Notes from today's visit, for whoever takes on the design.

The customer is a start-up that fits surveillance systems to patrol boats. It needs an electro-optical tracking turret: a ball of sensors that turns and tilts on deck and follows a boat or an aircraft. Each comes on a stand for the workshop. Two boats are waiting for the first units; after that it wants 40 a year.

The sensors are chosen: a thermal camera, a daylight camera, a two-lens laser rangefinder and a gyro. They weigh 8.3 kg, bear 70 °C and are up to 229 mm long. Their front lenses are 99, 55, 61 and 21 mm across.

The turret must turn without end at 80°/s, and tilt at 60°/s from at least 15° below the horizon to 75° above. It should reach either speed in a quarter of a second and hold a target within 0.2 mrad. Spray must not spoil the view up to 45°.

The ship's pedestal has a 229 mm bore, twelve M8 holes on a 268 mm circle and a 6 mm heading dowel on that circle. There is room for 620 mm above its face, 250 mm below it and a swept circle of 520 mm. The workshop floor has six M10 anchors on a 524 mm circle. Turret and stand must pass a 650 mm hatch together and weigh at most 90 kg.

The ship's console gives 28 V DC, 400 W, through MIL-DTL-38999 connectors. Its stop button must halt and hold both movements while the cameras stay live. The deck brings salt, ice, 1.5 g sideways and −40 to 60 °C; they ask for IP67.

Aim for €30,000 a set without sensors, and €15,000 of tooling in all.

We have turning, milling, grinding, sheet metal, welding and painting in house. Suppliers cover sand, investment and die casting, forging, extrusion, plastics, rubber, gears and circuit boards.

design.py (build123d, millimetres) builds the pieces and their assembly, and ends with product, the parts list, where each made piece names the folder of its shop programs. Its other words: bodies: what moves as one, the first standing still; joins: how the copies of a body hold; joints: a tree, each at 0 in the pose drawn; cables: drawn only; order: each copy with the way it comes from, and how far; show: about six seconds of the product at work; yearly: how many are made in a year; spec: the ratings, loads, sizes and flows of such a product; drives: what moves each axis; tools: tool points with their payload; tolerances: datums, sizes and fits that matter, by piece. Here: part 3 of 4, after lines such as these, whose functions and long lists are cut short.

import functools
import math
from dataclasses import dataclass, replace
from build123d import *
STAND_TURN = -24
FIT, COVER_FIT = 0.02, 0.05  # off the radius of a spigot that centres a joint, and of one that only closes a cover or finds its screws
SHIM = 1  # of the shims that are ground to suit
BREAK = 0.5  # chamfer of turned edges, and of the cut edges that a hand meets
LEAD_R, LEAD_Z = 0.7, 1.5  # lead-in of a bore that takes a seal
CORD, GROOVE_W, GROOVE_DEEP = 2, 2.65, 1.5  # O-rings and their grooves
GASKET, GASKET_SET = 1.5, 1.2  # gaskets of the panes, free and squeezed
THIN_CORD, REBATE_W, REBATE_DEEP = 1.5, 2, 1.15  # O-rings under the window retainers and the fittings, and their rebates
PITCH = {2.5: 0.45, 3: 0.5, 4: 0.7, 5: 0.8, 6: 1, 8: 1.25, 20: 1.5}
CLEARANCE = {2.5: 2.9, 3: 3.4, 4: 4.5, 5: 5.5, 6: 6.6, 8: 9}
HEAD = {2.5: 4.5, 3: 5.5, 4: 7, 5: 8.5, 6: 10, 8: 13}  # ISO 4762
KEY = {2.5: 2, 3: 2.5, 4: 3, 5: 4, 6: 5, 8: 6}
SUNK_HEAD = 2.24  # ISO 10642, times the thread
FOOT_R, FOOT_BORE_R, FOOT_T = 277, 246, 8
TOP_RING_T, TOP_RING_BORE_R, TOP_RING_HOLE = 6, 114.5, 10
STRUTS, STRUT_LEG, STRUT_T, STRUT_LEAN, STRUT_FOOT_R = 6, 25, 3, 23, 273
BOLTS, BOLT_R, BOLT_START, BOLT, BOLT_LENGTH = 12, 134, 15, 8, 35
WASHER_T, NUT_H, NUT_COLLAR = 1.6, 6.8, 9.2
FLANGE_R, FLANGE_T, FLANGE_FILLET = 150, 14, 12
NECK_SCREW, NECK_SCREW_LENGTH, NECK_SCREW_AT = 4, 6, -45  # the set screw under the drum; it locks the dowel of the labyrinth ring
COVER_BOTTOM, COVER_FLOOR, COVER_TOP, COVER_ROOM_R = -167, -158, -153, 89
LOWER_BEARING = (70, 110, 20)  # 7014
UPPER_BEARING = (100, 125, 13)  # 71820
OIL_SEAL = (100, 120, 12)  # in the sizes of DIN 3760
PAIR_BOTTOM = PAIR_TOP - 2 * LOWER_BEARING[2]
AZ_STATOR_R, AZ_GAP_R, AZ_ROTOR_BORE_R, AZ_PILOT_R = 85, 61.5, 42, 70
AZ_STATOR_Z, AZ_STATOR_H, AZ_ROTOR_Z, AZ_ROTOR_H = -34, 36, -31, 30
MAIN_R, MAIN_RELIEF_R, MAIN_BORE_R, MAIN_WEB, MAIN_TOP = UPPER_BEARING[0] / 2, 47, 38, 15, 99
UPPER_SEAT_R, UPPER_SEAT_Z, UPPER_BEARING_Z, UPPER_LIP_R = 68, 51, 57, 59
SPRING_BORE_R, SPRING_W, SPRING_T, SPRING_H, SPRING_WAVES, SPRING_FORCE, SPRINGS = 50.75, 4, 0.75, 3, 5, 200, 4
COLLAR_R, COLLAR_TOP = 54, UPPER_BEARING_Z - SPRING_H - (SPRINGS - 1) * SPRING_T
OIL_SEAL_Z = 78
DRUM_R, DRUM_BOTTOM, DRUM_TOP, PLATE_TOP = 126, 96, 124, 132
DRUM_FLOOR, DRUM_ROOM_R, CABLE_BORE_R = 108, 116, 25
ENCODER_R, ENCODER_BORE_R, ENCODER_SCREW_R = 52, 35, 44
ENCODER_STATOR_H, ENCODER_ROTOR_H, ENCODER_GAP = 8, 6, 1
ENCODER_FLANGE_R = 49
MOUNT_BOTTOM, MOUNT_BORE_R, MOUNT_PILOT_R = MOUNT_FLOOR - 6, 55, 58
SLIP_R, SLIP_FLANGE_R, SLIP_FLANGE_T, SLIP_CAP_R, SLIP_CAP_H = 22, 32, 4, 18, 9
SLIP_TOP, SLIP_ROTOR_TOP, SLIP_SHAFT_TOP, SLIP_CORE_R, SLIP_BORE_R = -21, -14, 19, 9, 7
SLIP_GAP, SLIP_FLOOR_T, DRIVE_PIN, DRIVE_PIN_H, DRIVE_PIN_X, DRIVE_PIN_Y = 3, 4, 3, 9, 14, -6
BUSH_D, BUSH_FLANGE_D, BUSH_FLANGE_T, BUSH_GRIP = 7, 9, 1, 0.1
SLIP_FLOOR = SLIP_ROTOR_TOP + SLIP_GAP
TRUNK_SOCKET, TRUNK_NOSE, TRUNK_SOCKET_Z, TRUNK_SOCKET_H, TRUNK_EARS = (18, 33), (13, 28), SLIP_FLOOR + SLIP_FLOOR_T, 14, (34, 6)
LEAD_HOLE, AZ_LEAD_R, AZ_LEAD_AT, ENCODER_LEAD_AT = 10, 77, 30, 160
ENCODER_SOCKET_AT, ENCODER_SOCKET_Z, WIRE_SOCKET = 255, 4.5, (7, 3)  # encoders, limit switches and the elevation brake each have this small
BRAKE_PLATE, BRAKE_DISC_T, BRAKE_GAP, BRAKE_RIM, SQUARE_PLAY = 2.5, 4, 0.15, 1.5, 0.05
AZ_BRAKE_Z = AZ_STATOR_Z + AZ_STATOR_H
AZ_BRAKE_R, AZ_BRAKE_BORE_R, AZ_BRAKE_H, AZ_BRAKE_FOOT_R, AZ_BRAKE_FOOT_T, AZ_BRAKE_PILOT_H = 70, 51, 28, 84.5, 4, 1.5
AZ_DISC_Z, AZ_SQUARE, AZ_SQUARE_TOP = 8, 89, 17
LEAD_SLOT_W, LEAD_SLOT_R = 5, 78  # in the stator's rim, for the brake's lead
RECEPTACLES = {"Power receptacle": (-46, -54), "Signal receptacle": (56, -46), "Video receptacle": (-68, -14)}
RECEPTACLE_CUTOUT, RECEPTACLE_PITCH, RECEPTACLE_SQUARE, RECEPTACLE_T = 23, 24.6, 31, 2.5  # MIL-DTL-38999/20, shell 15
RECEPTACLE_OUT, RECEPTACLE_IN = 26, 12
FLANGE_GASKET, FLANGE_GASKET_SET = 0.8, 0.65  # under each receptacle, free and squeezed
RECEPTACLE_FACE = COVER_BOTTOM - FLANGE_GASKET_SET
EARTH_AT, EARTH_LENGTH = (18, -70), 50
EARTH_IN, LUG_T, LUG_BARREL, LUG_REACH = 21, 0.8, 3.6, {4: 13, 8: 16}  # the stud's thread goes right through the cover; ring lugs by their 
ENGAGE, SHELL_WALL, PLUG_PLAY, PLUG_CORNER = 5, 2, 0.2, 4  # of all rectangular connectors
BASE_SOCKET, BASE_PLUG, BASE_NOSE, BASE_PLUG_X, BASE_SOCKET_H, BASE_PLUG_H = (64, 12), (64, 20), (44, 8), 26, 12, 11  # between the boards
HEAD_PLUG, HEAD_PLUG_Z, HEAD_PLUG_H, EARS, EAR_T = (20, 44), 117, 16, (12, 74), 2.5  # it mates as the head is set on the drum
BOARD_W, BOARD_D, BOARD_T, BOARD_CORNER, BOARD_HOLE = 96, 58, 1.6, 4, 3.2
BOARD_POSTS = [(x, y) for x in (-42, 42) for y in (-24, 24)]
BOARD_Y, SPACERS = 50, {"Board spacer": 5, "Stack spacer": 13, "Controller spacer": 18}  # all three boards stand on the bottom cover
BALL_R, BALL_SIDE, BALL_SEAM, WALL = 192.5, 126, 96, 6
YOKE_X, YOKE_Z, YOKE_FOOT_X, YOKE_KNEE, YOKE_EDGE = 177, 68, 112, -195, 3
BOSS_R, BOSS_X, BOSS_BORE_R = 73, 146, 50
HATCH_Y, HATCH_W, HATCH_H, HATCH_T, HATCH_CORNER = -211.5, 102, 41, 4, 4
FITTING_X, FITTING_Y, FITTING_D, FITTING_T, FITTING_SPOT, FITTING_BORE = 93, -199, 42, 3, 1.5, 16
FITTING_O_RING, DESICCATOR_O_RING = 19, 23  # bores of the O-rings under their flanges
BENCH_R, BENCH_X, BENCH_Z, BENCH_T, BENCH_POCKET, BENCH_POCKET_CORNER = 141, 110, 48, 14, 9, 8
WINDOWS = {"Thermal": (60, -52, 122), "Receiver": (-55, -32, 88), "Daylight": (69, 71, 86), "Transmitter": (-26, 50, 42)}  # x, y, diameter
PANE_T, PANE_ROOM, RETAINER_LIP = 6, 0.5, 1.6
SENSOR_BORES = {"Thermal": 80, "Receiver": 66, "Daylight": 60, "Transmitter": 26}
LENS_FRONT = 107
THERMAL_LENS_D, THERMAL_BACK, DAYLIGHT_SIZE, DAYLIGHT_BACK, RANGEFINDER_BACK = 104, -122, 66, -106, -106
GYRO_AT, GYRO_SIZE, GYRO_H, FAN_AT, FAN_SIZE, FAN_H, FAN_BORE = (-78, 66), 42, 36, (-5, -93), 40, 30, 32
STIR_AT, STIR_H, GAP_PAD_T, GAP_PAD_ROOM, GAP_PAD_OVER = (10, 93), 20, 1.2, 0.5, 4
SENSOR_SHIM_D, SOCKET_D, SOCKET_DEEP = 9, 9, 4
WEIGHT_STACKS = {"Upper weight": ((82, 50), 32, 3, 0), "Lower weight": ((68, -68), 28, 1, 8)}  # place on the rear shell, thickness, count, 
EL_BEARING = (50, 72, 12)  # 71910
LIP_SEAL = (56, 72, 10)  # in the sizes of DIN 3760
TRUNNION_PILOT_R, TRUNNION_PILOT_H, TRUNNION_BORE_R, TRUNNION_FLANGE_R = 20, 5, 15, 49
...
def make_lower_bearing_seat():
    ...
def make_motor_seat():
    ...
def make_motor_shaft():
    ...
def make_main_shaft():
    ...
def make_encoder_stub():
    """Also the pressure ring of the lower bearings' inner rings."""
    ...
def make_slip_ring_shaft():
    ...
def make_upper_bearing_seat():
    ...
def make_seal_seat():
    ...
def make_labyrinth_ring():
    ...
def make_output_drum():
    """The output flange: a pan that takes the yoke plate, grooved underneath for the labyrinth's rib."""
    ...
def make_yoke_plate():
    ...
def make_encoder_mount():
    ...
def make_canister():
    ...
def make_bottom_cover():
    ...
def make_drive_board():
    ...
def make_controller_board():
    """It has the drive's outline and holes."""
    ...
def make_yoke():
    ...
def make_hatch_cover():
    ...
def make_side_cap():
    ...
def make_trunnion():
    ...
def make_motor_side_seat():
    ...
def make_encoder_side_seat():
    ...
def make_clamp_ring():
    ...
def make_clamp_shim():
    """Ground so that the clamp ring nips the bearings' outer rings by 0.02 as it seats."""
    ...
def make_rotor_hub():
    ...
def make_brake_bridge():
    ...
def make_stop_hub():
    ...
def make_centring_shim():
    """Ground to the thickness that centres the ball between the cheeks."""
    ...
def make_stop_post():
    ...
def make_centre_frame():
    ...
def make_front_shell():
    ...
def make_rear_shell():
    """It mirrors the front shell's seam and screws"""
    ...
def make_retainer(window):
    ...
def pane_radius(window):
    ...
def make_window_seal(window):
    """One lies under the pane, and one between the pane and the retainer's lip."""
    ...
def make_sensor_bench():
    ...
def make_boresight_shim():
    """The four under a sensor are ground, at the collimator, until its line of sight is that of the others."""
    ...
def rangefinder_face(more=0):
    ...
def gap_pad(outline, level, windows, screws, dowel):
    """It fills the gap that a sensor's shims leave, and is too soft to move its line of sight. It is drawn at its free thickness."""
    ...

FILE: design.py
def make_thermal_gap_pad():
    with BuildSketch() as outline:
        with Locations(WINDOWS["Thermal"][:2]):
            Circle(THERMAL_LENS_D / 2 + GAP_PAD_OVER)
    return gap_pad(outline.sketch, BENCH_FRONT, ["Thermal"], THERMAL_SCREWS, SENSOR_DOWELS.places[0])


def make_rangefinder_gap_pad():
    return gap_pad(rangefinder_face(GAP_PAD_OVER), REAR_FACE, ["Receiver", "Transmitter"], RANGEFINDER_SCREWS, SENSOR_DOWELS.places[2])


def make_weight(name):
    with BuildPart() as part:
        revolve(half_section(WEIGHTS[name]), Axis.Z)
    return part.part


# ================================================================ Bought parts
def hexagon(across_flats):
    with BuildSketch() as sketch:
        RegularPolygon(across_flats / 2, 6, major_radius=False)
    return sketch.sketch


@functools.cache
def make_cap_screw(d, length):
    with BuildPart() as part:
        revolve(half_section([(0, -length), (0.38 * d, -length), (d / 2, 0.12 * d - length), (d / 2, 0), (HEAD[d] / 2, 0), (HEAD[d] / 2, 0.9 * d), (HEAD[d] / 2 - 0.1 * d, d), (0, d)], 0), Axis.Z)
        extrude(Pos(0, 0, 0.45 * d) * hexagon(KEY[d]), d, mode=Mode.SUBTRACT)
    return part.part


@functools.cache
def make_countersunk_screw(d, length):
    head = SUNK_HEAD * d / 2
    with BuildPart() as part:
        revolve(half_section([(0, -length), (0.4 * d, -length), (d / 2, 0.1 * d - length), (d / 2, d / 2 - head), (head, 0), (0, 0)], 0), Axis.Z)
        extrude(hexagon(0.62 * d), -0.44 * d, mode=Mode.SUBTRACT)
    return part.part


def make_set_screw(d, length):
    with BuildPart() as part:
        revolve(half_section([(0, -length), (0.38 * d, -length), (d / 2, 0.12 * d - length), (d / 2, 0), (0, 0)], 0), Axis.Z)
        extrude(hexagon(d / 2), -0.58 * d, mode=Mode.SUBTRACT)
    return part.part


@functools.cache
def make_dowel(d, length):
    with BuildPart() as part:
        revolve(half_section(band(0, d / 2, 0, length)), Axis.Z)
    return part.part


def make_bolt():
    with BuildPart() as part:
        revolve(half_section(band(0, BOLT / 2, -BOLT_LENGTH, 1), 0.6), Axis.Z)
        extrude(hexagon(13), 5.3)
    return part.part


def make_nut(d, across_flats, height):
    with BuildPart() as part:
        extrude(hexagon(across_flats), height)
        Cylinder(d / 2, height, align=UPRIGHT, mode=Mode.SUBTRACT)
    return part.part


def make_flange_nut():
    with BuildPart() as part:
        add(make_nut(BOLT, 13, NUT_H))
        revolve(half_section(band(BOLT / 2, 6.1, NUT_H, NUT_COLLAR), 0), Axis.Z)
    return part.part


@functools.cache
def make_sleeve(bore, outside, height):
    """A washer, spacer, buffer or pane."""
    with BuildPart() as part:
        revolve(half_section(band(bore / 2, outside / 2, 0, height), 0), Axis.Z)
    return part.part


def o_ring_bore(groove):
    return 2 * (groove[0] - GROOVE_DEEP)


@functools.cache
def make_o_ring(bore, cord=CORD):
    with BuildPart() as part:
        Torus((bore + cord) / 2, cord / 2)
    return part.part


def retainer_o_ring_bore(window):
    return WINDOWS[window][2] - 2 * REBATE_W


def make_wave_spring():
    """Free, it is 5.8 high; the nest is drawn 0.2 into the collar and into the bearing."""
    steps, swing = 8, (SPRING_H - SPRING_T) / 2 + 0.2
    with BuildPart() as wave:
        for k in range(steps + 1):
            with BuildSketch(Plane.XZ.rotated((0, 0, 360 / SPRING_WAVES * k / steps))):
                with Locations((SPRING_BORE_R + SPRING_W / 2, SPRING_H / 2 + swing * math.cos(2 * math.pi * k / steps))):
                    Rectangle(SPRING_W, SPRING_T)
        loft(ruled=True)
    with BuildPart() as part:
        with PolarLocations(0, SPRING_WAVES):
            add(wave.part)
    return part.part


@functools.cache
def make_bearing_ring(size, inner):
    """The inner ring carries the row of balls, drawn as one ring."""
    bore, outside, width = size
    section, middle = (outside - bore) / 2, (outside + bore) / 4
    with BuildPart() as part:
        revolve(half_section(band(bore / 2, bore / 2 + 0.27 * section, 0, width) if inner else band(outside / 2 - 0.27 * section, outside / 2, 0, width)), Axis.Z)
        with BuildSketch(Plane.XZ):
            with Locations((middle, width / 2)):
                Circle(0.3 * section + (0 if inner else 0.04))
        revolve(axis=Axis.Z, mode=Mode.ADD if inner else Mode.SUBTRACT)
    return part.part


@functools.cache
def make_shaft_seal(size):
    """Two sprung lips back to back: pressure from either side closes one of them. Each is drawn 0.2 into the shaft."""
    r, outside, middle = size[0] / 2, size[1] / 2, size[2] / 2
    half = [(r - 0.2, 0.55 * middle), (r + 1, 0.85 * middle), (r + 3, 0.85 * middle), (r + 3, 1), (outside - 2, 1), (outside - 2, middle), (outside, middle)]
    with BuildPart() as part:
        revolve(half_section([(r + 1.2, middle), *((x, middle - z) for x, z in half), *((x, middle + z) for x, z in half[::-1])], 0), Axis.Z)
    return part.part


@functools.cache
def make_cord_seal(outline):
    path = outline().wire()
    with BuildPart() as part:
        with BuildSketch(Plane(path @ 0, z_dir=path % 0)):
            Circle(CORD / 2)
        sweep(path=path)
    return part.part


def lead_slot():
    with BuildSketch() as sketch:
        with PolarLocations(LEAD_SLOT_R, 1, AZ_LEAD_AT):
            Rectangle(LEAD_HOLE, LEAD_SLOT_W, align=(Align.MIN, Align.CENTER))
    return sketch.sketch


def make_azimuth_stator():
    top = AZ_STATOR_Z + AZ_STATOR_H
    with BuildPart() as part:
        revolve(half_section([(AZ_GAP_R + 0.5, AZ_STATOR_Z + 2.5), (AZ_PILOT_R, AZ_STATOR_Z + 2.5), (AZ_PILOT_R, AZ_STATOR_Z), (AZ_STATOR_R, AZ_STATOR_Z),
                              (AZ_STATOR_R, top), (AZ_GAP_R + 0.5, top)]), Axis.Z)
        extrude(lead_slot(), AZ_STATOR_H, both=True, mode=Mode.SUBTRACT)
        drill(AZ_STATOR_SCREWS.clear, AZ_BRAKE_SCREWS.tapped)
    return part.part


def magnet_ring(bore_r, gap_r, z, height, poles):
    """A torque motor's rotor: a steel ring with its magnets."""
    with BuildPart() as ring:
        revolve(half_section(band(bore_r, gap_r - 0.5, z, z + height)), Axis.Z)
        with Locations((0, 0, z)), PolarLocations(gap_r - 1, poles):
            Box(4, 1.5, height, align=UPRIGHT, mode=Mode.SUBTRACT)
    return ring.part


def make_azimuth_rotor():
    with BuildPart() as part:
        add(magnet_ring(AZ_ROTOR_BORE_R, AZ_GAP_R, AZ_ROTOR_Z, AZ_ROTOR_H, 32))
        drill(AZ_ROTOR_SCREWS.clear)
    return part.part


def make_elevation_stator():
    with BuildPart() as part:
        revolve(half_section(band(EL_GAP_R + 0.5, EL_STATOR_R, EL_STATOR_Z, EL_STATOR_Z + EL_STATOR_H)), Axis.Z)
        drill(EL_STATOR_SCREWS.clear, BRIDGE_SCREWS.tapped)
    return part.part


def make_elevation_rotor():
    with BuildPart() as part:
        add(magnet_ring(EL_ROTOR_BORE_R, EL_GAP_R, EL_ROTOR_Z, EL_ROTOR_H, 28))
        drill(EL_ROTOR_SCREWS.tapped)
    return part.part


def wire_socket(mouth):
    """Cuts a small keyed socket into the unit that is being built."""
    with BuildSketch(mode=Mode.PRIVATE) as sketch:
        Rectangle(*WIRE_SOCKET)
        chamfer(sketch.vertices().sort_by(Axis((0, 0, 0), (1, 1, 0)))[-1], 1)
    extrude(mouth * Pos(0, 0, -SOCKET_DEEP) * sketch.sketch, SOCKET_DEEP + 0.5, mode=Mode.SUBTRACT)


def disc_room(bore_r, r, z):
    """Between a brake's end plate and its armature, as it stands released."""
    return half_section(band(bore_r - 1, r - BRAKE_RIM, z - BRAKE_GAP, z + BRAKE_DISC_T + BRAKE_GAP), 0)

def brake_disc(r, z, hub):
    with BuildPart() as disc:
        with BuildSketch(Plane.XY.offset(z)):
            Circle(r - BRAKE_RIM - 1)
            add(hub, mode=Mode.SUBTRACT)
        extrude(amount=BRAKE_DISC_T)
        chamfer(disc.faces().sort_by(Axis.Z)[0].inner_wires()[0].edges() + disc.faces().sort_by(Axis.Z)[-1].inner_wires()[0].edges(), BREAK)
    return disc.part


def make_azimuth_brake():
    """It stands on the motor's stator, piloted in its bore."""
    foot, top, pilot_r = AZ_BRAKE_Z + AZ_BRAKE_FOOT_T, AZ_BRAKE_Z + AZ_BRAKE_H, AZ_GAP_R + 0.5 - COVER_FIT
    with BuildPart() as part:
        revolve(half_section([(AZ_BRAKE_BORE_R, AZ_BRAKE_Z + 1), (pilot_r - 3, AZ_BRAKE_Z + 1), (pilot_r - 3, AZ_BRAKE_Z - AZ_BRAKE_PILOT_H), (pilot_r, AZ_BRAKE_Z - AZ_BRAKE_PILOT_H), (pilot_r, AZ_BRAKE_Z),
                              (AZ_BRAKE_FOOT_R, AZ_BRAKE_Z), (AZ_BRAKE_FOOT_R, foot), (AZ_BRAKE_R, foot), (AZ_BRAKE_R, top), (AZ_BRAKE_BORE_R, top)]), Axis.Z)
        revolve(disc_room(AZ_BRAKE_BORE_R, AZ_BRAKE_R, AZ_DISC_Z), Axis.Z, mode=Mode.SUBTRACT)
        drill(AZ_BRAKE_SCREWS.clear)
    return part.part


def make_azimuth_brake_disc():
    with BuildSketch() as hub:
        Circle(MAIN_RELIEF_R + 0.3)
        add(square(AZ_SQUARE + 2 * SQUARE_PLAY), mode=Mode.INTERSECT)
    return brake_disc(AZ_BRAKE_R, AZ_DISC_Z, hub.sketch)


def make_elevation_brake():
    with BuildPart() as part:
        revolve(half_section(band(EL_BRAKE_BORE_R, EL_BRAKE_R, EL_BRAKE_Z, EL_BRAKE_TOP)), Axis.Z)
        revolve(disc_room(EL_BRAKE_BORE_R, EL_BRAKE_R, EL_BRAKE_Z + BRAKE_PLATE), Axis.Z, mode=Mode.SUBTRACT)
        with Locations((0, BRAKE_SOCKET_Y, EL_BRAKE_TOP)):
            Box(*BRAKE_SOCKET, align=UPRIGHT)
        wire_socket(EL_BRAKE_SOCKET)
        drill(EL_BRAKE_SCREWS.tapped)
    return part.part


def make_elevation_brake_disc():
    return brake_disc(EL_BRAKE_R, EL_BRAKE_Z + BRAKE_PLATE, square(EL_SQUARE + 2 * SQUARE_PLAY, EL_SQUARE_CORNER - 1))


def make_encoder_stator():
    with BuildPart() as part:
        revolve(half_section(band(ENCODER_BORE_R, ENCODER_R, 0, ENCODER_STATOR_H)), Axis.Z)
        wire_socket(ENCODER_SOCKET)
        drill(STATOR_RING_SCREWS.clear)
    return part.part


def make_encoder_rotor():
    with BuildPart() as part:
        revolve(half_section(band(ENCODER_BORE_R, ENCODER_FLANGE_R, 0, ENCODER_ROTOR_H)), Axis.Z)
        drill(ROTOR_RING_SCREWS.clear)
    return part.part


def make_slip_ring_stator():
    flange = MOUNT_BOTTOM - SLIP_FLANGE_T
    with BuildPart() as part:
        revolve(half_section([(0, flange - SLIP_CAP_H), (SLIP_CAP_R, flange - SLIP_CAP_H), (SLIP_CAP_R, flange), (SLIP_FLANGE_R, flange), (SLIP_FLANGE_R, MOUNT_BOTTOM),
                              (SLIP_R, MOUNT_BOTTOM), (SLIP_R, SLIP_TOP), (SLIP_CORE_R + 0.05, SLIP_TOP), (SLIP_CORE_R + 0.05, MOUNT_BOTTOM), (0, MOUNT_BOTTOM)]), Axis.Z)
        drill(SLIP_SCREWS.clear)
    return part.part


def make_slip_ring_rotor():
    with BuildPart() as part:
        revolve(half_section([(0, MOUNT_BOTTOM + 1), (SLIP_CORE_R, MOUNT_BOTTOM + 1), (SLIP_CORE_R, SLIP_TOP + 1), (SLIP_R - 2, SLIP_TOP + 1), (SLIP_R - 2, SLIP_ROTOR_TOP), (0, SLIP_ROTOR_TOP)]), Axis.Z)
        extrude(Pos(0, 0, SLIP_ROTOR_TOP) * plug_nose(TRUNK_NOSE), TRUNK_SOCKET_Z + ENGAGE - SLIP_ROTOR_TOP)
        chamfer(part.faces().sort_by(Axis.Z)[-1].edges(), BREAK)
        with Locations(*above(SLIP_ROTOR_TOP, DRIVE_PINS)):
            add(make_dowel(DRIVE_PIN, DRIVE_PIN_H + 1).translate((0, 0, -1)))
    return part.part


def make_drive_bush():
    """Its flange lies under z = 0. It is drawn at its free size."""
    bore, outside = DRIVE_PIN / 2 - BUSH_GRIP, BUSH_D / 2 + BUSH_GRIP
    with BuildPart() as part:
        revolve(half_section([(bore + LEAD_R, -BUSH_FLANGE_T), (BUSH_FLANGE_D / 2, -BUSH_FLANGE_T), (BUSH_FLANGE_D / 2, 0), (outside, 0), (outside, SLIP_FLOOR_T), (bore, SLIP_FLOOR_T), (bore, 0)], 0), Axis.Z)
    return part.part


def plug_nose(size, play=0):
    """One corner is cut off, as the key."""
    with BuildSketch() as sketch:
        Rectangle(size[0] + 2 * play, size[1] + 2 * play)
        chamfer(sketch.vertices().sort_by(Axis((0, 0, 0), (1, 1, 0)))[-1], PLUG_CORNER)
    return sketch.sketch


def socket_shell(size, nose, height):
    """The fixed half of a rectangular connector, under z = 0."""
    with BuildPart() as shell:
        with BuildSketch():
            RectangleRounded(*size, PLUG_CORNER)
        extrude(amount=-height)
        extrude(plug_nose(nose, PLUG_PLAY), -ENGAGE, mode=Mode.SUBTRACT)
    return shell.part


def plug_shell(size, nose, height):
    """The other half, above z = 0."""
    with BuildPart() as shell:
        with BuildSketch():
            RectangleRounded(*size, PLUG_CORNER)
        extrude(amount=height)
        extrude(plug_nose(nose), -ENGAGE)
        chamfer(shell.faces().sort_by(Axis.Z)[0].edges(), BREAK)
    return shell.part


def make_base_socket():
    with BuildPart() as part:
        add(BASE_CONNECTOR * socket_shell(BASE_SOCKET, BASE_NOSE, BASE_SOCKET_H))
        drill(BASE_SOCKET_SCREWS.clear)
    return part.part


def make_base_plug():
    with BuildPart() as part:
        add(BASE_CONNECTOR * plug_shell(BASE_PLUG, BASE_NOSE, BASE_PLUG_H))
    return part.part


HEAD_NOSE = tuple(side - 2 * SHELL_WALL - 2 for side in HEAD_PLUG)


def make_head_socket():
    with BuildPart() as part:
        add(Pos(0, 0, HEAD_PLUG_Z) * socket_shell(HEAD_PLUG, HEAD_NOSE, HEAD_PLUG_H))
        with BuildSketch(Plane.XY.offset(DRUM_FLOOR)):
            RectangleRounded(*EARS, PLUG_CORNER)
        extrude(amount=EAR_T)
        drill(HEAD_SOCKET_SCREWS.clear)
    return part.part


def make_head_plug():
    """It stops short of its socket's floor, so that the plate seats on the drum."""
    with BuildPart() as part:
        add(Pos(0, 0, HEAD_PLUG_Z + BREAK) * plug_shell(HEAD_PLUG, HEAD_NOSE, HEAD_PLUG_H - BREAK))
        with BuildSketch(Plane.XY.offset(DRUM_TOP)):
            RectangleRounded(*EARS, PLUG_CORNER)
        extrude(amount=-EAR_T)
        drill(HEAD_PLUG_SCREWS.clear)
    return part.part


def make_trunk_socket():
    """It looks down."""
    with BuildPart() as part:
        with BuildSketch(Plane.XY.offset(TRUNK_SOCKET_Z)):
            RectangleRounded(*TRUNK_SOCKET, PLUG_CORNER)
        extrude(amount=TRUNK_SOCKET_H)
        with BuildSketch(Plane.XY.offset(TRUNK_SOCKET_Z)):
            with Locations((0, -DRIVE_PIN_Y)):
                SlotOverall(*TRUNK_EARS)
        extrude(amount=EAR_T)
        extrude(Pos(0, 0, TRUNK_SOCKET_Z) * plug_nose(TRUNK_NOSE, PLUG_PLAY), ENGAGE + 1.5, mode=Mode.SUBTRACT)
        drill(TRUNK_SOCKET_SCREWS.clear)
    return part.part


def make_arm_socket():
    """It stays on the yoke when the bearing seat is drawn."""
    with BuildPart() as part:
        add(ARM_CONNECTOR * socket_shell(ARM_SOCKET, ARM_NOSE, ARM_SOCKET_H))
        with BuildSketch(Plane.XY.offset(BOSS_X)):
            with Locations((0, ARM_SOCKET_Y)):
                SlotOverall(*ARM_EARS)
        extrude(amount=EAR_T)
        drill(ARM_SOCKET_SCREWS.clear)
    return part.part


def make_arm_plug():
    """The ball's passes the trunnion's liner, so that hub, encoder, bearings and seal come off over it."""
    with BuildPart() as part:
        add(ARM_CONNECTOR * plug_shell(ARM_PLUG, ARM_NOSE, ARM_PLUG_H))
    return part.part


@functools.cache
def make_ring_lug(d):
    """Its barrel points along X."""
    with BuildPart() as part:
        with BuildSketch():
            Circle(d / 2 + 2.5)
            Rectangle(LUG_REACH[d] - 2, 3, align=(Align.MIN, Align.CENTER))
            Circle(d / 2 + 0.2, mode=Mode.SUBTRACT)
        extrude(amount=LUG_T)
        with Locations((LUG_REACH[d], 0, 0)):
            Box(6, LUG_BARREL, LUG_BARREL, align=(Align.MAX, Align.CENTER, Align.MIN))
    return part.part


def make_limit_switch():
    with BuildPart() as part:
        Box(*SWITCH_SIZE, align=UPRIGHT)
        with Locations(SWITCH_SOCKET.position):
            Box(*SWITCH_NOSE, align=(Align.CENTER, Align.MIN, Align.CENTER))
        wire_socket(SWITCH_SOCKET)
        drill(SWITCH_SCREWS.clear, Holes(above(SWITCH_SIZE[2], [(0, 0)]), 3.5, 1, "flat", False))
    return part.part


def receptacle_flange():
    with BuildSketch() as sketch:
        RectangleRounded(RECEPTACLE_SQUARE, RECEPTACLE_SQUARE, 3)
        with Locations(*square_of(RECEPTACLE_PITCH)):
            Circle(CLEARANCE[3] / 2, mode=Mode.SUBTRACT)
    return sketch.sketch


def make_receptacle_gasket():
    """It is drawn at its free thickness, about z = 0."""
    with BuildPart() as part:
        with BuildSketch():
            add(receptacle_flange())
            Circle(RECEPTACLE_CUTOUT / 2, mode=Mode.SUBTRACT)
        extrude(amount=FLANGE_GASKET / 2, both=True)
    return part.part


@functools.cache
def make_receptacle():
    """Wall-mount receptacle; its flange lies on z = 0 and its shell points along Z."""
    with BuildPart() as part:
        extrude(receptacle_flange(), RECEPTACLE_T)
        r = RECEPTACLE_CUTOUT / 2
        revolve(half_section([(0, -RECEPTACLE_IN / 2), (r - 0.2, -RECEPTACLE_IN / 2), (r - 0.2, 1), (r + 0.5, 1), (r + 0.5, RECEPTACLE_OUT), (r - 2, RECEPTACLE_OUT), (r - 2, 14), (0, 14)]), Axis.Z)
    return part.part


def make_earth_stud():
    """M8 stud with its hexagon and cap nut."""
    with BuildPart() as part:
        revolve(half_section([(0, -EARTH_IN), (4, -EARTH_IN), (4, EARTH_LENGTH - 15), (7, EARTH_LENGTH - 15), (7, EARTH_LENGTH - 7), (0, EARTH_LENGTH, -7)], 0), Axis.Z)
        extrude(hexagon(13), 14)
    return part.part


@functools.cache
def make_fitting():
    """Purge valve or relief valve: a flange with a sunk port."""
    with BuildPart() as part:
        revolve(half_section([(0, -14), (FITTING_BORE / 2, -14), (FITTING_BORE / 2, 0), (FITTING_D / 2, 0), (FITTING_D / 2, FITTING_T), (9, FITTING_T), (9, FITTING_T + 3),
                              (6.5, FITTING_T + 3), (6.5, -8), (0, -8)]), Axis.Z)
        revolve(face_groove(FITTING_O_RING), Axis.Z, mode=Mode.SUBTRACT)
        drill(FITTING_SCREWS.clear)
    return part.part


def make_desiccator():
    with BuildPart() as part:
        revolve(half_section([(0, -38), (8.5, -38), (8.5, -11), (10, -11), (10, 0), (15, 0), (15, 3.5), (0, 3.5)]), Axis.Z)
        revolve(face_groove(DESICCATOR_O_RING), Axis.Z, mode=Mode.SUBTRACT)
        extrude(Pos(0, 0, 0.5) * hexagon(10), 3, mode=Mode.SUBTRACT)
    return part.part


def sockets(unit):
    """Adds a unit's keyed sockets to the piece that is being built."""
    with BuildSketch(mode=Mode.PRIVATE) as mouth:
        Circle(SOCKET_D / 2)
        with Locations((0, SOCKET_D / 2)):
            Rectangle(1.5, 2, mode=Mode.SUBTRACT)
    for place in SOCKETS[unit].values():
        add(place * Solid.make_cylinder(SOCKET_D / 2 + 1, SOCKET_D, Plane.XY.offset(-SOCKET_D)))
        extrude(place * Pos(0, 0, -SOCKET_DEEP) * mouth.sketch, 2 * SOCKET_DEEP, mode=Mode.SUBTRACT)


def objective(window, outside, base):
    """A lens barrel from the level base forward, with its front lens."""
    r = outside / 2
    with BuildPart() as barrel:
        revolve(half_section([(0, base), (r, base), (r, LENS_FRONT), (r - 2.5, LENS_FRONT), (r - 2.5, LENS_FRONT - 0.25 * r), (0, LENS_FRONT - 1, -2.5 * r)], 0), Axis.Z)
    return barrel.part.translate((*WINDOWS[window][:2], 0))


def make_thermal_camera():
    r = SENSOR_BORES["Thermal"] / 2 - 0.2
    with BuildPart() as part:
        add(objective("Thermal", THERMAL_LENS_D, THERMAL_FACE))
        with Locations((*WINDOWS["Thermal"][:2], THERMAL_BACK)):
            Cylinder(r, THERMAL_FACE - THERMAL_BACK, align=UPRIGHT)
        for k in range(6):  # cooling fins of the detector's cooler
            with BuildSketch(Plane.XY.offset(THERMAL_BACK + 6 + 9 * k)):
                with Locations(WINDOWS["Thermal"][:2]):
                    Circle(r + 1)
                    Circle(r - 6, mode=Mode.SUBTRACT)
            extrude(amount=5, mode=Mode.SUBTRACT)
        sockets("Thermal camera")
        drill(THERMAL_SCREWS.tapped, SENSOR_DOWELS.loose)
    return part.part


def make_daylight_camera():
    with BuildPart() as part:
        with BuildSketch(Plane.XY.offset(REAR_FACE)):
            with Locations(WINDOWS["Daylight"][:2]):
                RectangleRounded(DAYLIGHT_SIZE, DAYLIGHT_SIZE, 9)
        extrude(amount=DAYLIGHT_BACK - REAR_FACE)
        add(objective("Daylight", SENSOR_BORES["Daylight"] - 0.4, REAR_FACE))
        sockets("Daylight camera")
        drill(DAYLIGHT_SCREWS.tapped, SENSOR_DOWELS.loose)
    return part.part


def make_rangefinder():
    with BuildPart() as part:
        with BuildSketch(Plane.XY.offset(REAR_FACE)):
            add(rangefinder_face())
        extrude(amount=RANGEFINDER_BACK - REAR_FACE)
        for window in ("Receiver", "Transmitter"):
            add(objective(window, SENSOR_BORES[window] - 0.4, REAR_FACE))
        sockets("Laser rangefinder")
        drill(RANGEFINDER_SCREWS.tapped, SENSOR_DOWELS.loose)
    return part.part


def make_gyro():
    with BuildPart() as part:
        with BuildSketch(Plane.XY.offset(BENCH_Z)):
            with Locations(GYRO_AT):
                RectangleRounded(GYRO_SIZE, GYRO_SIZE, 3)
        extrude(amount=-GYRO_H)
        sockets("Gyro")
        drill(GYRO_SCREWS.clear)
    return part.part


def fan(name, at, height, screws):
    with BuildPart() as part:
        with BuildSketch(Plane.XY.offset(BENCH_Z)):
            with Locations(at):
                RectangleRounded(FAN_SIZE, FAN_SIZE, 3)
                Circle(FAN_BORE / 2, mode=Mode.SUBTRACT)
                Circle(7)
                for turn in (0, 60, 120):
                    Rectangle(FAN_BORE + 2, 1.5, rotation=turn)
        extrude(amount=-height)
        sockets(name)
        drill(screws.clear)
    return part.part


def make_fan_heater():
    """Its fan always runs, and blows ahead through the bench; its thermostat switches its own heater and those of the panes."""
    return fan("Fan heater", FAN_AT, FAN_H, FAN_SCREWS)


def make_circulating_fan():
    """It draws the gas from the front shell, and blows it aft over the sensors onto the rear shell."""
    return fan("Circulating fan", STIR_AT, STIR_H, STIR_SCREWS)


def bearings(frame, size, z, count, inner):
    return [frame * Pos(0, 0, z + k * size[2]) * make_bearing_ring(size, inner) for k in range(count)]


def o_rings(groove, *frames):
    return [frame * Pos(0, 0, groove[1]) * make_o_ring(o_ring_bore(groove)) for frame in frames]


def in_groove(face):
    return face * Pos(0, 0, CORD / 2 - GROOVE_DEEP)


def window_seals(window):
    """They are drawn at their free thickness."""
    return many(make_window_seal(window), [BALL * WELLS[window] * Pos(0, 0, z - (GASKET - GASKET_SET) / 2) for z in (0, GASKET_SET + PANE_T)])


def face_o_ring(face, bore):
    return face * Pos(0, 0, REBATE_DEEP / 2) * make_o_ring(bore, THIN_CORD)


def retainer_o_ring(window):
    return face_o_ring(BALL * WELLS[window], retainer_o_ring_bore(window))


def weights(name):
    at, t, count, sunk = WEIGHT_STACKS[name]
    return many(make_weight(name), [BALL * REAR * WEIGHT_SCREWS[name].places[0] * Pos(0, 0, k * t) for k in range(count)])


def pane(window):
    return BALL * WELLS[window] * Pos(0, 0, GASKET_SET) * make_sleeve(0, 2 * pane_radius(window), PANE_T)


def spacers(name, board):
    return many(make_sleeve(BOARD_HOLE, 6, SPACERS[name]), [board * place for place in above(-SPACERS[name], BOARD_POSTS)])


def many(piece, places):
    return [place * piece for place in places]


STRUT_ANGLES = [360 * k / STRUTS for k in range(STRUTS)]
FLOOR = Rot(0, 0, STAND_TURN)
MOTOR_SIDE, ENCODER_SIDE = YOKE * RIGHT, YOKE * LEFT
MOTOR_SHAFT_END, ENCODER_SHAFT_END = BALL * RIGHT, BALL * LEFT
BOARDS = (BASE * AZ_BOARD, BASE * EL_BOARD, BASE * CONTROL_BOARD)
TRUNNION_O_RING = 2 * TRUNNION_SEAL_R - CORD
HEAD_EARTH_LUG = TABLE * HEAD_EARTH_SCREW.places[0]
EARTH_STACK = COVER_FLOOR + len(EARTH_LUGS) * LUG_T

if __name__ == "__main__":
    assembly = Compound(children=[
        FLOOR * make_foot_ring(),  # Foot ring-1
        *many(make_strut(), [FLOOR * Rot(0, 0, a) * Pos(0, -STRUT_FOOT_R, FOOT_T) * Rot(-STRUT_LEAN, 0, 0) * Rot(0, 0, 45) for a in STRUT_ANGLES]),  # Strut
        BASE * Pos(0, 0, -TOP_RING_T) * make_top_ring(),  # Top ring-1
        *many(make_sleeve(8.4, 16, WASHER_T), [BASE * p for p in above(FLANGE_T, BOLT_POINTS) + below(-TOP_RING_T, BOLT_POINTS)]),  # Flange washer
        *many(make_bolt(), [BASE * p for p in above(FLANGE_T + WASHER_T, BOLT_POINTS)]),  # Flange bolt
        *many(make_flange_nut(), [BASE * p for p in below(-TOP_RING_T - WASHER_T, BOLT_POINTS)]),  # Flange nut

        BASE * make_azimuth_housing(),  # Azimuth housing-1
        BASE * make_lower_bearing_seat(),  # Lower bearing seat-1
        *LOWER_SEAT_SCREWS.fitted(BASE),  # Lower seat screw
        *LOWER_SEAT_DOWELS.fitted(BASE),  # Lower seat dowel
        *bearings(BASE, LOWER_BEARING, PAIR_BOTTOM, 2, False),  # Lower bearing outer ring
        *bearings(TABLE, LOWER_BEARING, PAIR_BOTTOM, 2, True),  # Lower bearing inner ring
        BASE * make_motor_seat(),  # Motor seat-1
        *MOTOR_SEAT_SCREWS.fitted(BASE),  # Motor seat screw
        *MOTOR_SEAT_DOWEL.fitted(BASE),  # Motor seat dowel
        BASE * make_azimuth_stator(),  # Azimuth stator-1
        *AZ_STATOR_SCREWS.fitted(BASE),  # Azimuth stator screw
        TABLE * make_motor_shaft(),  # Motor shaft-1
        TABLE * make_azimuth_rotor(),  # Azimuth rotor-1
        *AZ_ROTOR_SCREWS.fitted(TABLE),  # Azimuth rotor screw
        BASE * make_azimuth_brake(),  # Azimuth brake-1
        TABLE * make_azimuth_brake_disc(),  # Azimuth brake disc-1
        *AZ_BRAKE_SCREWS.fitted(BASE),  # Azimuth brake screw
        TABLE * make_encoder_stub(),  # Encoder stub-1
        *STUB_SCREWS.fitted(TABLE),  # Stub screw
        *STUB_DOWEL.fitted(TABLE),  # Stub dowel
        TABLE * make_main_shaft(),  # Main shaft-1
        TABLE * make_slip_ring_shaft(),  # Slip ring shaft-1
        *SHAFT_SCREWS.fitted(TABLE),  # Shaft screw
        *SHAFT_DOWEL.fitted(TABLE),  # Shaft dowel
        BASE * make_upper_bearing_seat(),  # Upper bearing seat-1
        *many(make_wave_spring(), [TABLE * Pos(0, 0, COLLAR_TOP + k * SPRING_T) for k in range(SPRINGS)]),  # Wave spring
        *bearings(BASE, UPPER_BEARING, UPPER_BEARING_Z, 1, False),  # Upper bearing outer ring
        *bearings(TABLE, UPPER_BEARING, UPPER_BEARING_Z, 1, True),  # Upper bearing inner ring
        BASE * make_seal_seat(),  # Seal seat-1
        *o_rings(SEAL_SEAT_GROOVE, BASE),  # Seal seat O-ring
        BASE * Pos(0, 0, OIL_SEAL_Z) * make_shaft_seal(OIL_SEAL),  # Oil seal-1
        BASE * make_labyrinth_ring(),  # Labyrinth ring-1
        *LABYRINTH_SCREWS.fitted(BASE),  # Labyrinth screw
        *LABYRINTH_DOWEL.fitted(BASE),  # Labyrinth dowel
        BASE * NECK_SCREW_TAP.places[0] * Pos(0, 0, NECK_SCREW_LENGTH + LABYRINTH_DOWEL.d / 2 - NECK_SCREW_TAP.depth) * make_set_screw(NECK_SCREW, NECK_SCREW_LENGTH),  # Neck set screw-1
        TABLE * make_output_drum(),  # Output drum-1
        *DRUM_SCREWS.fitted(TABLE),  # Output screw with thread lock
        *DRUM_DOWEL.fitted(TABLE),  # Output dowel
        TABLE * Pos(0, 0, SHAFT_GROOVE[1]) * make_o_ring(2 * MAIN_R),  # Shaft O-ring-1
        *GUIDE_DOWEL.fitted(TABLE),  # Guide dowel
        TABLE * make_head_socket(),  # Head socket-1
        *HEAD_SOCKET_SCREWS.fitted(TABLE),  # Head socket screw
        HEAD_EARTH_LUG * make_ring_lug(HEAD_EARTH_SCREW.size),  # Head earth lug-1
        *HEAD_EARTH_SCREW.fitted(TABLE),  # Head earth screw
        BASE * make_encoder_mount(),  # Encoder mount-1
        *MOUNT_SCREWS.fitted(BASE),  # Encoder mount screw
        *MOUNT_DOWEL.fitted(BASE),  # Encoder mount dowel
        *many(make_encoder_stator(), [BASE * AZ_STATOR_RING, ENCODER_SIDE * EL_STATOR_RING]),  # Encoder stator
        *STATOR_RING_SCREWS.fitted(BASE * AZ_STATOR_RING, ENCODER_SIDE * EL_STATOR_RING),  # Encoder stator screw
        *many(make_encoder_rotor(), [TABLE * AZ_ROTOR_RING, ENCODER_SHAFT_END * EL_ROTOR_RING]),  # Encoder rotor
        *ROTOR_RING_SCREWS.fitted(TABLE * AZ_ROTOR_RING, ENCODER_SHAFT_END * EL_ROTOR_RING),  # Encoder rotor screw
        BASE * make_slip_ring_stator(),  # Slip ring stator-1
        *SLIP_SCREWS.fitted(BASE),  # Slip ring screw
        TABLE * make_slip_ring_rotor(),  # Slip ring rotor-1
        *many(make_drive_bush(), [TABLE * p for p in above(SLIP_FLOOR, DRIVE_PINS)]),  # Drive bush
        TABLE * make_trunk_socket(),  # Trunk socket-1
        *TRUNK_SOCKET_SCREWS.fitted(TABLE),  # Trunk socket screw
        BASE * make_canister(),  # Canister-1
        *CAN_SCREWS.fitted(BASE),  # Canister screw
        *o_rings(CAN_GROOVE, BASE),  # Canister O-ring
        BASE * make_bottom_cover(),  # Bottom cover-1
        *o_rings(COVER_GROOVE, BASE),  # Cover O-ring
        *COVER_SCREWS.fitted(BASE),  # Bottom cover screw

        BASE * Pos(*RECEPTACLES["Power receptacle"], RECEPTACLE_FACE) * FLIP * make_receptacle(),  # Power receptacle-1
        BASE * Pos(*RECEPTACLES["Signal receptacle"], RECEPTACLE_FACE) * FLIP * make_receptacle(),  # Signal receptacle-1
        BASE * Pos(*RECEPTACLES["Video receptacle"], RECEPTACLE_FACE) * FLIP * make_receptacle(),  # Video receptacle-1
        *many(make_receptacle_gasket(), [BASE * p for p in above(COVER_BOTTOM - FLANGE_GASKET_SET / 2, RECEPTACLES.values())]),  # Receptacle gasket
        *RECEPTACLE_SCREWS.fitted(BASE),  # Receptacle screw
        BASE * EARTH_TAP.places[0] * make_earth_stud(),  # Earth stud-1
        *many(make_ring_lug(EARTH_TAP.d), [BASE * p for p in EARTH_LUGS]),  # Earth lug
        BASE * Pos(*EARTH_AT, EARTH_STACK) * make_sleeve(8.4, 16, WASHER_T),  # Earth washer-1
        BASE * Pos(*EARTH_AT, EARTH_STACK + WASHER_T) * make_nut(EARTH_TAP.d, 13, NUT_H),  # Earth nut-1
        BASE * make_base_socket(),  # Base socket-1
        *BASE_SOCKET_SCREWS.fitted(BASE),  # Base socket screw
        BASE * make_base_plug(),  # Base plug-1
        *many(make_drive_board(), BOARDS[:2]),  # Drive board
        BOARDS[2] * make_controller_board(),  # Controller board-1
        *spacers("Board spacer", BOARDS[0]),  # Board spacer
        *spacers("Stack spacer", BOARDS[1]),  # Stack spacer
        *spacers("Controller spacer", BOARDS[2]),  # Controller spacer
        *DRIVE_SCREWS.fitted(BASE),  # Drive board screw
        *CONTROL_SCREWS.fitted(BASE),  # Controller screw

        TABLE * make_yoke_plate(),  # Yoke plate-1
        TABLE * make_head_plug(),  # Head plug-1
        *HEAD_PLUG_SCREWS.fitted(TABLE),  # Head plug screw
        *o_rings(PLATE_GROOVE, TABLE),  # Drum O-ring
        in_groove(TABLE * Pos(0, 0, PLATE_TOP)) * make_cord_seal(foot_seal_path),  # Yoke seal-1
        *PLATE_SCREWS.fitted(TABLE),  # Drum screw
        YOKE * make_yoke(),  # Yoke-1
        *YOKE_DOWEL.fitted(TABLE),  # Yoke dowel
        *YOKE_SCREWS.fitted(TABLE),  # Yoke screw
        in_groove(YOKE * Pos(0, 0, YOKE_Z - HATCH_T)) * make_cord_seal(hatch_seal_path),  # Hatch seal-1
        YOKE * make_hatch_cover(),  # Hatch cover-1
        *HATCH_SCREWS.fitted(YOKE),  # Hatch screw
        YOKE * FITTING_PLACES[0] * make_fitting(),  # Purge valve-1
        YOKE * FITTING_PLACES[1] * make_fitting(),  # Relief valve-1
        *[face_o_ring(YOKE * p, FITTING_O_RING) for p in FITTING_PLACES],  # Fitting O-ring
        *FITTING_SCREWS.fitted(*(YOKE * p for p in FITTING_PLACES)),  # Fitting screw

        *many(make_trunnion(), [MOTOR_SHAFT_END, ENCODER_SHAFT_END]),  # Trunnion
        *many(make_o_ring(TRUNNION_O_RING), [in_groove(end * Pos(0, 0, BALL_SIDE)) for end in (MOTOR_SHAFT_END, ENCODER_SHAFT_END)]),  # Trunnion O-ring
        *TRUNNION_DOWEL.fitted(MOTOR_SHAFT_END, ENCODER_SHAFT_END),  # Trunnion dowel
        *HUB_DOWEL.fitted(MOTOR_SHAFT_END, ENCODER_SHAFT_END),  # Hub dowel
        *TRUNNION_SCREWS.fitted(MOTOR_SHAFT_END, ENCODER_SHAFT_END),  # Trunnion screw
        MOTOR_SIDE * make_motor_side_seat(),  # Motor side seat-1
        ENCODER_SIDE * make_encoder_side_seat(),  # Encoder side seat-1
        *o_rings(SEAT_GROOVE, MOTOR_SIDE, ENCODER_SIDE),  # Seat O-ring
        *many(make_shaft_seal(LIP_SEAL), [side * Pos(0, 0, EL_SEAL_Z) for side in (MOTOR_SIDE, ENCODER_SIDE)]),  # Lip seal
        MOTOR_SIDE * make_arm_socket(),  # Motor socket-1
        MOTOR_SIDE * make_arm_plug(),  # Motor plug-1
        ENCODER_SIDE * make_arm_socket(),  # Ball socket-1
        ENCODER_SIDE * make_arm_plug(),  # Ball plug-1
        *ARM_SOCKET_SCREWS.fitted(MOTOR_SIDE, ENCODER_SIDE),  # Arm socket screw
        *SEAT_SCREWS.fitted(MOTOR_SIDE, ENCODER_SIDE),  # Elevation seat screw
        ENCODER_SHAFT_END * make_centring_shim(),  # Centring shim-1
        *[ring for side in (MOTOR_SIDE, ENCODER_SIDE) for ring in bearings(side, EL_BEARING, EL_PAIR_Z, 2, False)],  # Elevation bearing outer ring
        *[ring for end in (MOTOR_SHAFT_END, ENCODER_SHAFT_END) for ring in bearings(end, EL_BEARING, EL_PAIR_Z, 2, True)],  # Elevation bearing inner ring
        *many(make_clamp_shim(), [MOTOR_SIDE, ENCODER_SIDE]),  # Clamp shim
        *many(make_clamp_ring(), [MOTOR_SIDE, ENCODER_SIDE]),  # Clamp ring
        *CLAMP_SCREWS.fitted(MOTOR_SIDE, ENCODER_SIDE),  # Clamp ring screw
        MOTOR_SIDE * make_elevation_stator(),  # Elevation stator-1
        *EL_STATOR_SCREWS.fitted(MOTOR_SIDE),  # Elevation stator screw
        MOTOR_SHAFT_END * make_rotor_hub(),  # Rotor hub-1
        MOTOR_SHAFT_END * make_elevation_rotor(),  # Elevation rotor-1
        *EL_ROTOR_SCREWS.fitted(MOTOR_SHAFT_END),  # Elevation rotor screw
        *CUP_SCREWS.fitted(MOTOR_SHAFT_END),  # Rotor hub screw
        MOTOR_SIDE * make_brake_bridge(),  # Brake bridge-1
        *BRIDGE_SCREWS.fitted(MOTOR_SIDE),  # Brake bridge screw
        MOTOR_SIDE * make_elevation_brake(),  # Elevation brake-1
        MOTOR_SHAFT_END * make_elevation_brake_disc(),  # Elevation brake disc-1
        *EL_BRAKE_SCREWS.fitted(MOTOR_SIDE),  # Elevation brake screw
        ENCODER_SHAFT_END * make_stop_hub(),  # Stop hub-1
        *HUB_SCREWS.fitted(ENCODER_SHAFT_END),  # Hub screw
        ENCODER_SHAFT_END * Pos(0, 0, LINER_Z) * make_sleeve(LINER_BORE, 2 * TRUNNION_BORE_R + 0.5, LINER_LENGTH),  # Cable liner-1
        *many(make_stop_post(), [ENCODER_SIDE * p for p in POST_SCREWS.places]),  # Stop post
        *many(make_sleeve(BUFFER_BORE, 2 * BUFFER_R, BUFFER_H), [ENCODER_SIDE * p * Pos(0, 0, POST_SHOULDER - EL_SEAT_FACE) for p in POST_SCREWS.places]),  # Buffer
        *many(make_sleeve(5.3, 10, POST_WASHER), [ENCODER_SIDE * p * Pos(0, 0, POST_H) for p in POST_SCREWS.places]),  # Buffer washer
        *POST_SCREWS.fitted(ENCODER_SIDE),  # Stop post screw
        *many(make_limit_switch(), [ENCODER_SIDE * p for p in SWITCH_PLACES]),  # Limit switch
        *SWITCH_SCREWS.fitted(*(ENCODER_SIDE * p for p in SWITCH_PLACES)),  # Limit switch screw
        *many(make_side_cap(), [MOTOR_SIDE, ENCODER_SIDE]),  # Side cap
        *o_rings(CAP_GROOVE, MOTOR_SIDE, ENCODER_SIDE),  # Cap O-ring
        *CAP_SCREWS.fitted(MOTOR_SIDE, ENCODER_SIDE),  # Cap screw

        BALL * make_centre_frame(),  # Centre frame-1
        BALL * make_front_shell(),  # Front shell-1
        BALL * REAR * make_rear_shell(),  # Rear shell-1
        *many(make_cord_seal(seal_path), [in_groove(BALL * end * Pos(0, 0, BALL_SEAM)) for end in ENDS]),  # Shell seal
        *SHELL_DOWELS.fitted(BALL, BALL * REAR),  # Shell dowel
        *SHELL_SCREWS.fitted(BALL, BALL * REAR),  # Shell screw
        pane("Thermal"),  # Thermal window-1
        *window_seals("Thermal"),  # Thermal window seal
        retainer_o_ring("Thermal"),  # Thermal retainer O-ring-1
        BALL * WELLS["Thermal"] * make_retainer("Thermal"),  # Thermal retainer-1
        *RETAINER_SCREWS["Thermal"].fitted(BALL * WELLS["Thermal"]),  # Thermal retainer screw
        pane("Receiver"),  # Receiver window-1
        *window_seals("Receiver"),  # Receiver window seal
        retainer_o_ring("Receiver"),  # Receiver retainer O-ring-1
        BALL * WELLS["Receiver"] * make_retainer("Receiver"),  # Receiver retainer-1
        *RETAINER_SCREWS["Receiver"].fitted(BALL * WELLS["Receiver"]),  # Receiver retainer screw
        pane("Daylight"),  # Daylight window-1
        *window_seals("Daylight"),  # Daylight window seal
        retainer_o_ring("Daylight"),  # Daylight retainer O-ring-1
        BALL * WELLS["Daylight"] * make_retainer("Daylight"),  # Daylight retainer-1
        *RETAINER_SCREWS["Daylight"].fitted(BALL * WELLS["Daylight"]),  # Daylight retainer screw
        pane("Transmitter"),  # Transmitter window-1
        *window_seals("Transmitter"),  # Transmitter window seal
        retainer_o_ring("Transmitter"),  # Transmitter retainer O-ring-1
        BALL * WELLS["Transmitter"] * make_retainer("Transmitter"),  # Transmitter retainer-1
        *RETAINER_SCREWS["Transmitter"].fitted(BALL * WELLS["Transmitter"]),  # Transmitter retainer screw
        BALL * make_sensor_bench(),  # Sensor bench-1
        *BENCH_DOWELS.fitted(BALL),  # Bench dowel
        *BENCH_SCREWS.fitted(BALL),  # Bench screw
        *SENSOR_DOWELS.fitted(BALL),  # Sensor dowel
        *many(make_boresight_shim(), [BALL * p * Pos(0, 0, -SHIM) for screws in SENSOR_SCREWS for p in screws.places]),  # Boresight shim
        BALL * make_thermal_gap_pad(),  # Thermal gap pad-1
        BALL * make_rangefinder_gap_pad(),  # Rangefinder gap pad-1
        BALL * make_thermal_camera(),  # Thermal camera-1
        *THERMAL_SCREWS.fitted(BALL),  # Thermal camera screw
        BALL * make_daylight_camera(),  # Daylight camera-1
        *DAYLIGHT_SCREWS.fitted(BALL),  # Daylight camera screw
        BALL * make_rangefinder(),  # Laser rangefinder-1
        *RANGEFINDER_SCREWS.fitted(BALL),  # Rangefinder screw
        BALL * make_gyro(),  # Gyro-1
        *GYRO_SCREWS.fitted(BALL),  # Gyro screw
        BALL * make_fan_heater(),  # Fan heater-1
        *FAN_SCREWS.fitted(BALL),  # Fan screw
        BALL * make_circulating_fan(),  # Circulating fan-1
        *STIR_SCREWS.fitted(BALL),  # Circulating fan screw
        BALL * REAR * DESICCATOR_TAP.places[0] * make_desiccator(),  # Desiccator-1
        face_o_ring(BALL * REAR * DESICCATOR_TAP.places[0], DESICCATOR_O_RING),  # Desiccator O-ring-1
        *weights("Upper weight"),  # Upper weight
        *WEIGHT_SCREWS["Upper weight"].fitted(BALL * REAR),  # Upper weight screw
        *weights("Lower weight"),  # Lower weight
        *WEIGHT_SCREWS["Lower weight"].fitted(BALL * REAR),  # Lower weight screw
    ])


# ================================================================ The product
WHITE, BLACK, CLEAR_ANODISED, STAINLESS = "white paint", "#1b1c22 paint", "aluminium", "stainless steel"
CAST_ALLOY = "aluminium A356"
SHAFT_STEEL = "stainless steel 420"
BAR_ALLOY, SEAT_STEEL, STAND_STEEL = "aluminium 6061-T6", "alloy steel 42CrMo4", "mild steel S235"
UP, DOWN, TO_RIGHT, TO_LEFT = [0, 0, 1], [0, 0, -1], [1, 0, 0], [-1, 0, 0]


def point(frame, x=0, y=0, z=0):
    return [round(v, 3) for v in (frame * Pos(x, y, z)).position]


def way_of(frame):
    return [round(v, 6) for v in Plane(frame).z_dir]


AHEAD, BEHIND = way_of(BALL), way_of(BALL * REAR)


def copies(name, count=1, batch=0):
    return [f"{name}-{batch * count + k + 1}" for k in range(count)]


def one(*names):
    return [f"{name}-1" for name in names]


def of(fasteners, *batches):
    return [name for batch in batches or (0,) for name in copies(fasteners.name, len(fasteners.places), batch)]


def threads(*sets):
    return [{"male": False, "d": holes.d, "pitch": PITCH[holes.d], "from": point(place), "to": point(place, z=-holes.depth)}
            for holes in sets if holes.kind == "tap" for place in holes.places]


def made(material, finish, *holes, **more):
    return {"material": material, "finish": finish, **({"threads": threads(*holes)} if threads(*holes) else {}), **more}


def unit(name, grams, finish, material="aluminium", **more):
    return {"bought": name, "grams": grams, "finish": finish, "material": material, **more}


def male(d, start, end):
    return [{"male": True, "d": d, "pitch": PITCH[d], "from": [0, 0, start], "to": [0, 0, end]}]


def bearing_rings(name, catalogue, size, grams, kind):
    bought = "angular contact ball bearing {} {}x{}x{} P4, {}".format(catalogue, *size, kind)
    return {f"{name} {ring} ring": unit(bought, grams / 2, "steel", "bearing steel") for ring in ("outer", "inner")}


def bearing_copies(name, number):
    return [f"{name} outer ring-{number}", f"{name} inner ring-{number}"]


MADE = {
    "Foot ring": made(STAND_STEEL, WHITE),
    "Top ring": made(STAND_STEEL, WHITE),
    "Strut": made(STAND_STEEL, WHITE),
    "Azimuth housing": made(CAST_ALLOY, WHITE, *HOUSING_HOLES),
    "Lower bearing seat": made(SEAT_STEEL, "blackened steel", *LOWER_SEAT_HOLES),
    "Upper bearing seat": made(SEAT_STEEL, "blackened steel"),
    "Motor seat": made(BAR_ALLOY, CLEAR_ANODISED, *MOTOR_SEAT_HOLES),
    "Motor shaft": made(SHAFT_STEEL, STAINLESS, *MOTOR_SHAFT_HOLES),
    "Main shaft": made(SHAFT_STEEL, STAINLESS, *MAIN_SHAFT_HOLES),
    "Encoder stub": made("stainless steel 303", STAINLESS, *STUB_HOLES),
    "Slip ring shaft": made("stainless steel 303", STAINLESS, *SLIP_SHAFT_HOLES),
    "Seal seat": made(BAR_ALLOY, WHITE, NECK_SCREW_TAP),
    "Labyrinth ring": made(BAR_ALLOY, WHITE),
    "Output drum": made(BAR_ALLOY, WHITE, *DRUM_HUB_HOLES),
    "Encoder mount": made(BAR_ALLOY, CLEAR_ANODISED, *ENCODER_MOUNT_HOLES),
    "Canister": made(BAR_ALLOY, WHITE, *CANISTER_HOLES),
    "Bottom cover": made(BAR_ALLOY, WHITE, *BOTTOM_COVER_HOLES),
    "Drive board": made("FR4", "green"),
    "Controller board": made("FR4", "green"),
    "Yoke plate": made(BAR_ALLOY, WHITE, PLATE_SCREWS.tapped, HEAD_PLUG_SCREWS.tapped),
    "Yoke": made(CAST_ALLOY, WHITE, *YOKE_HOLES, ARM_SOCKET_TAPS),
    "Hatch cover": made("aluminium 5052-H32", WHITE),
    "Side cap": made(BAR_ALLOY, WHITE, *CAP_HOLES),
    "Trunnion": made(SHAFT_STEEL, STAINLESS, *TRUNNION_HOLES),
    "Motor side seat": made(SHAFT_STEEL, STAINLESS, *MOTOR_SIDE_HOLES),  # both seats grow with heat as their bearings do
    "Encoder side seat": made(SHAFT_STEEL, STAINLESS, *ENCODER_SIDE_HOLES),
    "Clamp ring": made("stainless steel 303", STAINLESS, *CLAMP_RING_HOLES),
    "Clamp shim": made("stainless steel 304", STAINLESS),
    "Rotor hub": made(BAR_ALLOY, CLEAR_ANODISED),
    "Brake bridge": made(BAR_ALLOY, CLEAR_ANODISED),
    "Stop hub": made("stainless steel 303", STAINLESS, *STOP_HUB_HOLES),
    "Centring shim": made("stainless steel 304", STAINLESS),
    "Stop post": made("stainless steel 303", STAINLESS),
    "Centre frame": made(CAST_ALLOY, WHITE, *FRAME_HOLES),
    "Front shell": made(CAST_ALLOY, WHITE, inside=BLACK),
    "Rear shell": made(CAST_ALLOY, WHITE, *REAR_SHELL_HOLES),
    "Sensor bench": made(BAR_ALLOY, "black anodised aluminium", *BENCH_HOLES),
    "Boresight shim": made("stainless steel 304", STAINLESS),
    **{f"{name} gap pad": made("silicone", "grey rubber") for name in ("Thermal", "Rangefinder")},
    **{f"{name} retainer": made(BAR_ALLOY, WHITE if name == "Thermal" else BLACK, RETAINER_SCREWS[name].tapped) for name in WINDOWS},
    **{f"{name} window seal": made("silicone", "black rubber") for name in WINDOWS},
    **{name: made("brass C360", "brass") for name in WEIGHT_STACKS},
}
SCREWS = [  # all A4-70, set in medium thread lock, which also parts them from the aluminium
    LOWER_SEAT_SCREWS, MOTOR_SEAT_SCREWS, AZ_STATOR_SCREWS, AZ_ROTOR_SCREWS, SHAFT_SCREWS, STUB_SCREWS, LABYRINTH_SCREWS, DRUM_SCREWS, PLATE_SCREWS, YOKE_SCREWS, MOUNT_SCREWS,
    HEAD_EARTH_SCREW, HEAD_SOCKET_SCREWS, HEAD_PLUG_SCREWS, BASE_SOCKET_SCREWS, SLIP_SCREWS, CAN_SCREWS, COVER_SCREWS, RECEPTACLE_SCREWS, DRIVE_SCREWS, CONTROL_SCREWS, STATOR_RING_SCREWS, ROTOR_RING_SCREWS, SEAT_SCREWS, CLAMP_SCREWS,
    TRUNNION_SCREWS, HUB_SCREWS, EL_STATOR_SCREWS, EL_ROTOR_SCREWS, POST_SCREWS, SWITCH_SCREWS, CAP_SCREWS, HATCH_SCREWS, FITTING_SCREWS, SHELL_SCREWS, BENCH_SCREWS, THERMAL_SCREWS,
    AZ_BRAKE_SCREWS, TRUNK_SOCKET_SCREWS, ARM_SOCKET_SCREWS, CUP_SCREWS, BRIDGE_SCREWS, EL_BRAKE_SCREWS,
    DAYLIGHT_SCREWS, RANGEFINDER_SCREWS, GYRO_SCREWS, FAN_SCREWS, STIR_SCREWS, *RETAINER_SCREWS.values(), *WEIGHT_SCREWS.values()]
DOWELS = [LOWER_SEAT_DOWELS, MOTOR_SEAT_DOWEL, SHAFT_DOWEL, STUB_DOWEL, LABYRINTH_DOWEL, DRUM_DOWEL, GUIDE_DOWEL, MOUNT_DOWEL, YOKE_DOWEL, TRUNNION_DOWEL, HUB_DOWEL, SHELL_DOWELS, BENCH_DOWELS, SENSOR_DOWELS]
O_RINGS = {"Canister": CAN_GROOVE, "Cover": COVER_GROOVE, "Seal seat": SEAL_SEAT_GROOVE, "Drum": PLATE_GROOVE, "Seat": SEAT_GROOVE, "Cap": CAP_GROOVE}
AZ_MOTOR = "frameless brushless torque motor 170x36, 28 V, 13 N m rated at 3.5 A, 30 N m peak"
EL_MOTOR = "frameless brushless torque motor 140x24, 28 V, 5 N m rated at 2.5 A, 12 N m peak"
ENCODER = "hollow absolute ring encoder 104x70, 21 bit, 5 V, SSI"
SLIP_RING = "capsule slip ring 44x100 with two drive pins and a keyed plug on its rotor, 48 circuits, 8 of 10 A, 2 coaxial"
BASE_PAIR = "keyed latching rectangular connector pair, 48 ways, 8 of 10 A, 2 coaxial"
HEAD_PAIR = "keyed blind-mate connector pair with floating insert, 48 ways, 8 of 10 A, 2 coaxial"
MOTOR_PAIR = "keyed latching rectangular connector pair, 4 ways of 10 A"
BALL_PAIR = "keyed latching rectangular connector pair, 30 ways of 3 A, 2 coaxial"
AZ_BRAKE = "spring-applied power-off ring brake 140x102, 20 N m, 28 V 16 W, with release switch"
EL_BRAKE = "spring-applied power-off brake 76x20, 4 N m, 28 V 9 W, with release switch"

# Each shaft seal holds the fill and keeps water out, to 0.5 bar either way. The room between its lips and its side toward the weather are packed with grease.
SHAFT_SEAL = "rotary shaft seal DUO {}x{}x{}, two sprung lips back to back, low-temperature FKM, stainless springs"
BOUGHT = {
    **{s.name: {"bought": f"{s.standard} M{s.size:g}x{s.length}", "finish": STAINLESS} for s in SCREWS},
    **{d.name: {"bought": f"ISO2338 {d.d}x{d.length}", "finish": STAINLESS} for d in DOWELS},
    **{f"{name} O-ring": {"bought": f"ORING {o_ring_bore(groove):g}x{CORD}", "material": "rubber EPDM"} for name, groove in O_RINGS.items()},
    **{f"{name} retainer O-ring": {"bought": f"ORING {retainer_o_ring_bore(name):g}x{THIN_CORD}", "material": "rubber EPDM"} for name in WINDOWS},
    **{f"{name} O-ring": {"bought": f"ORING {bore}x{THIN_CORD}", "material": "rubber EPDM"} for name, bore in (("Fitting", FITTING_O_RING), ("Desiccator", DESICCATOR_O_RING))},
    "Shaft O-ring": {"bought": f"ORING {2 * MAIN_R:g}x{CORD}", "material": "rubber EPDM"},
    "Trunnion O-ring": {"bought": f"ORING {TRUNNION_O_RING}x{CORD}", "material": "rubber EPDM"},
    "Neck set screw": {"bought": f"ISO4026 M{NECK_SCREW}x{NECK_SCREW_LENGTH}", "finish": STAINLESS},
    "Earth washer": {"bought": f"ISO7089 M{EARTH_TAP.d}", "finish": STAINLESS},
    "Earth nut": {"bought": f"ISO4032 M{EARTH_TAP.d}", "finish": STAINLESS},
    "Earth lug": unit(f"tinned ring terminal M{EARTH_TAP.d}", 1.5, STAINLESS, "copper"),
    "Head earth lug": unit(f"tinned ring terminal M{HEAD_EARTH_SCREW.size}", 1, STAINLESS, "copper"),
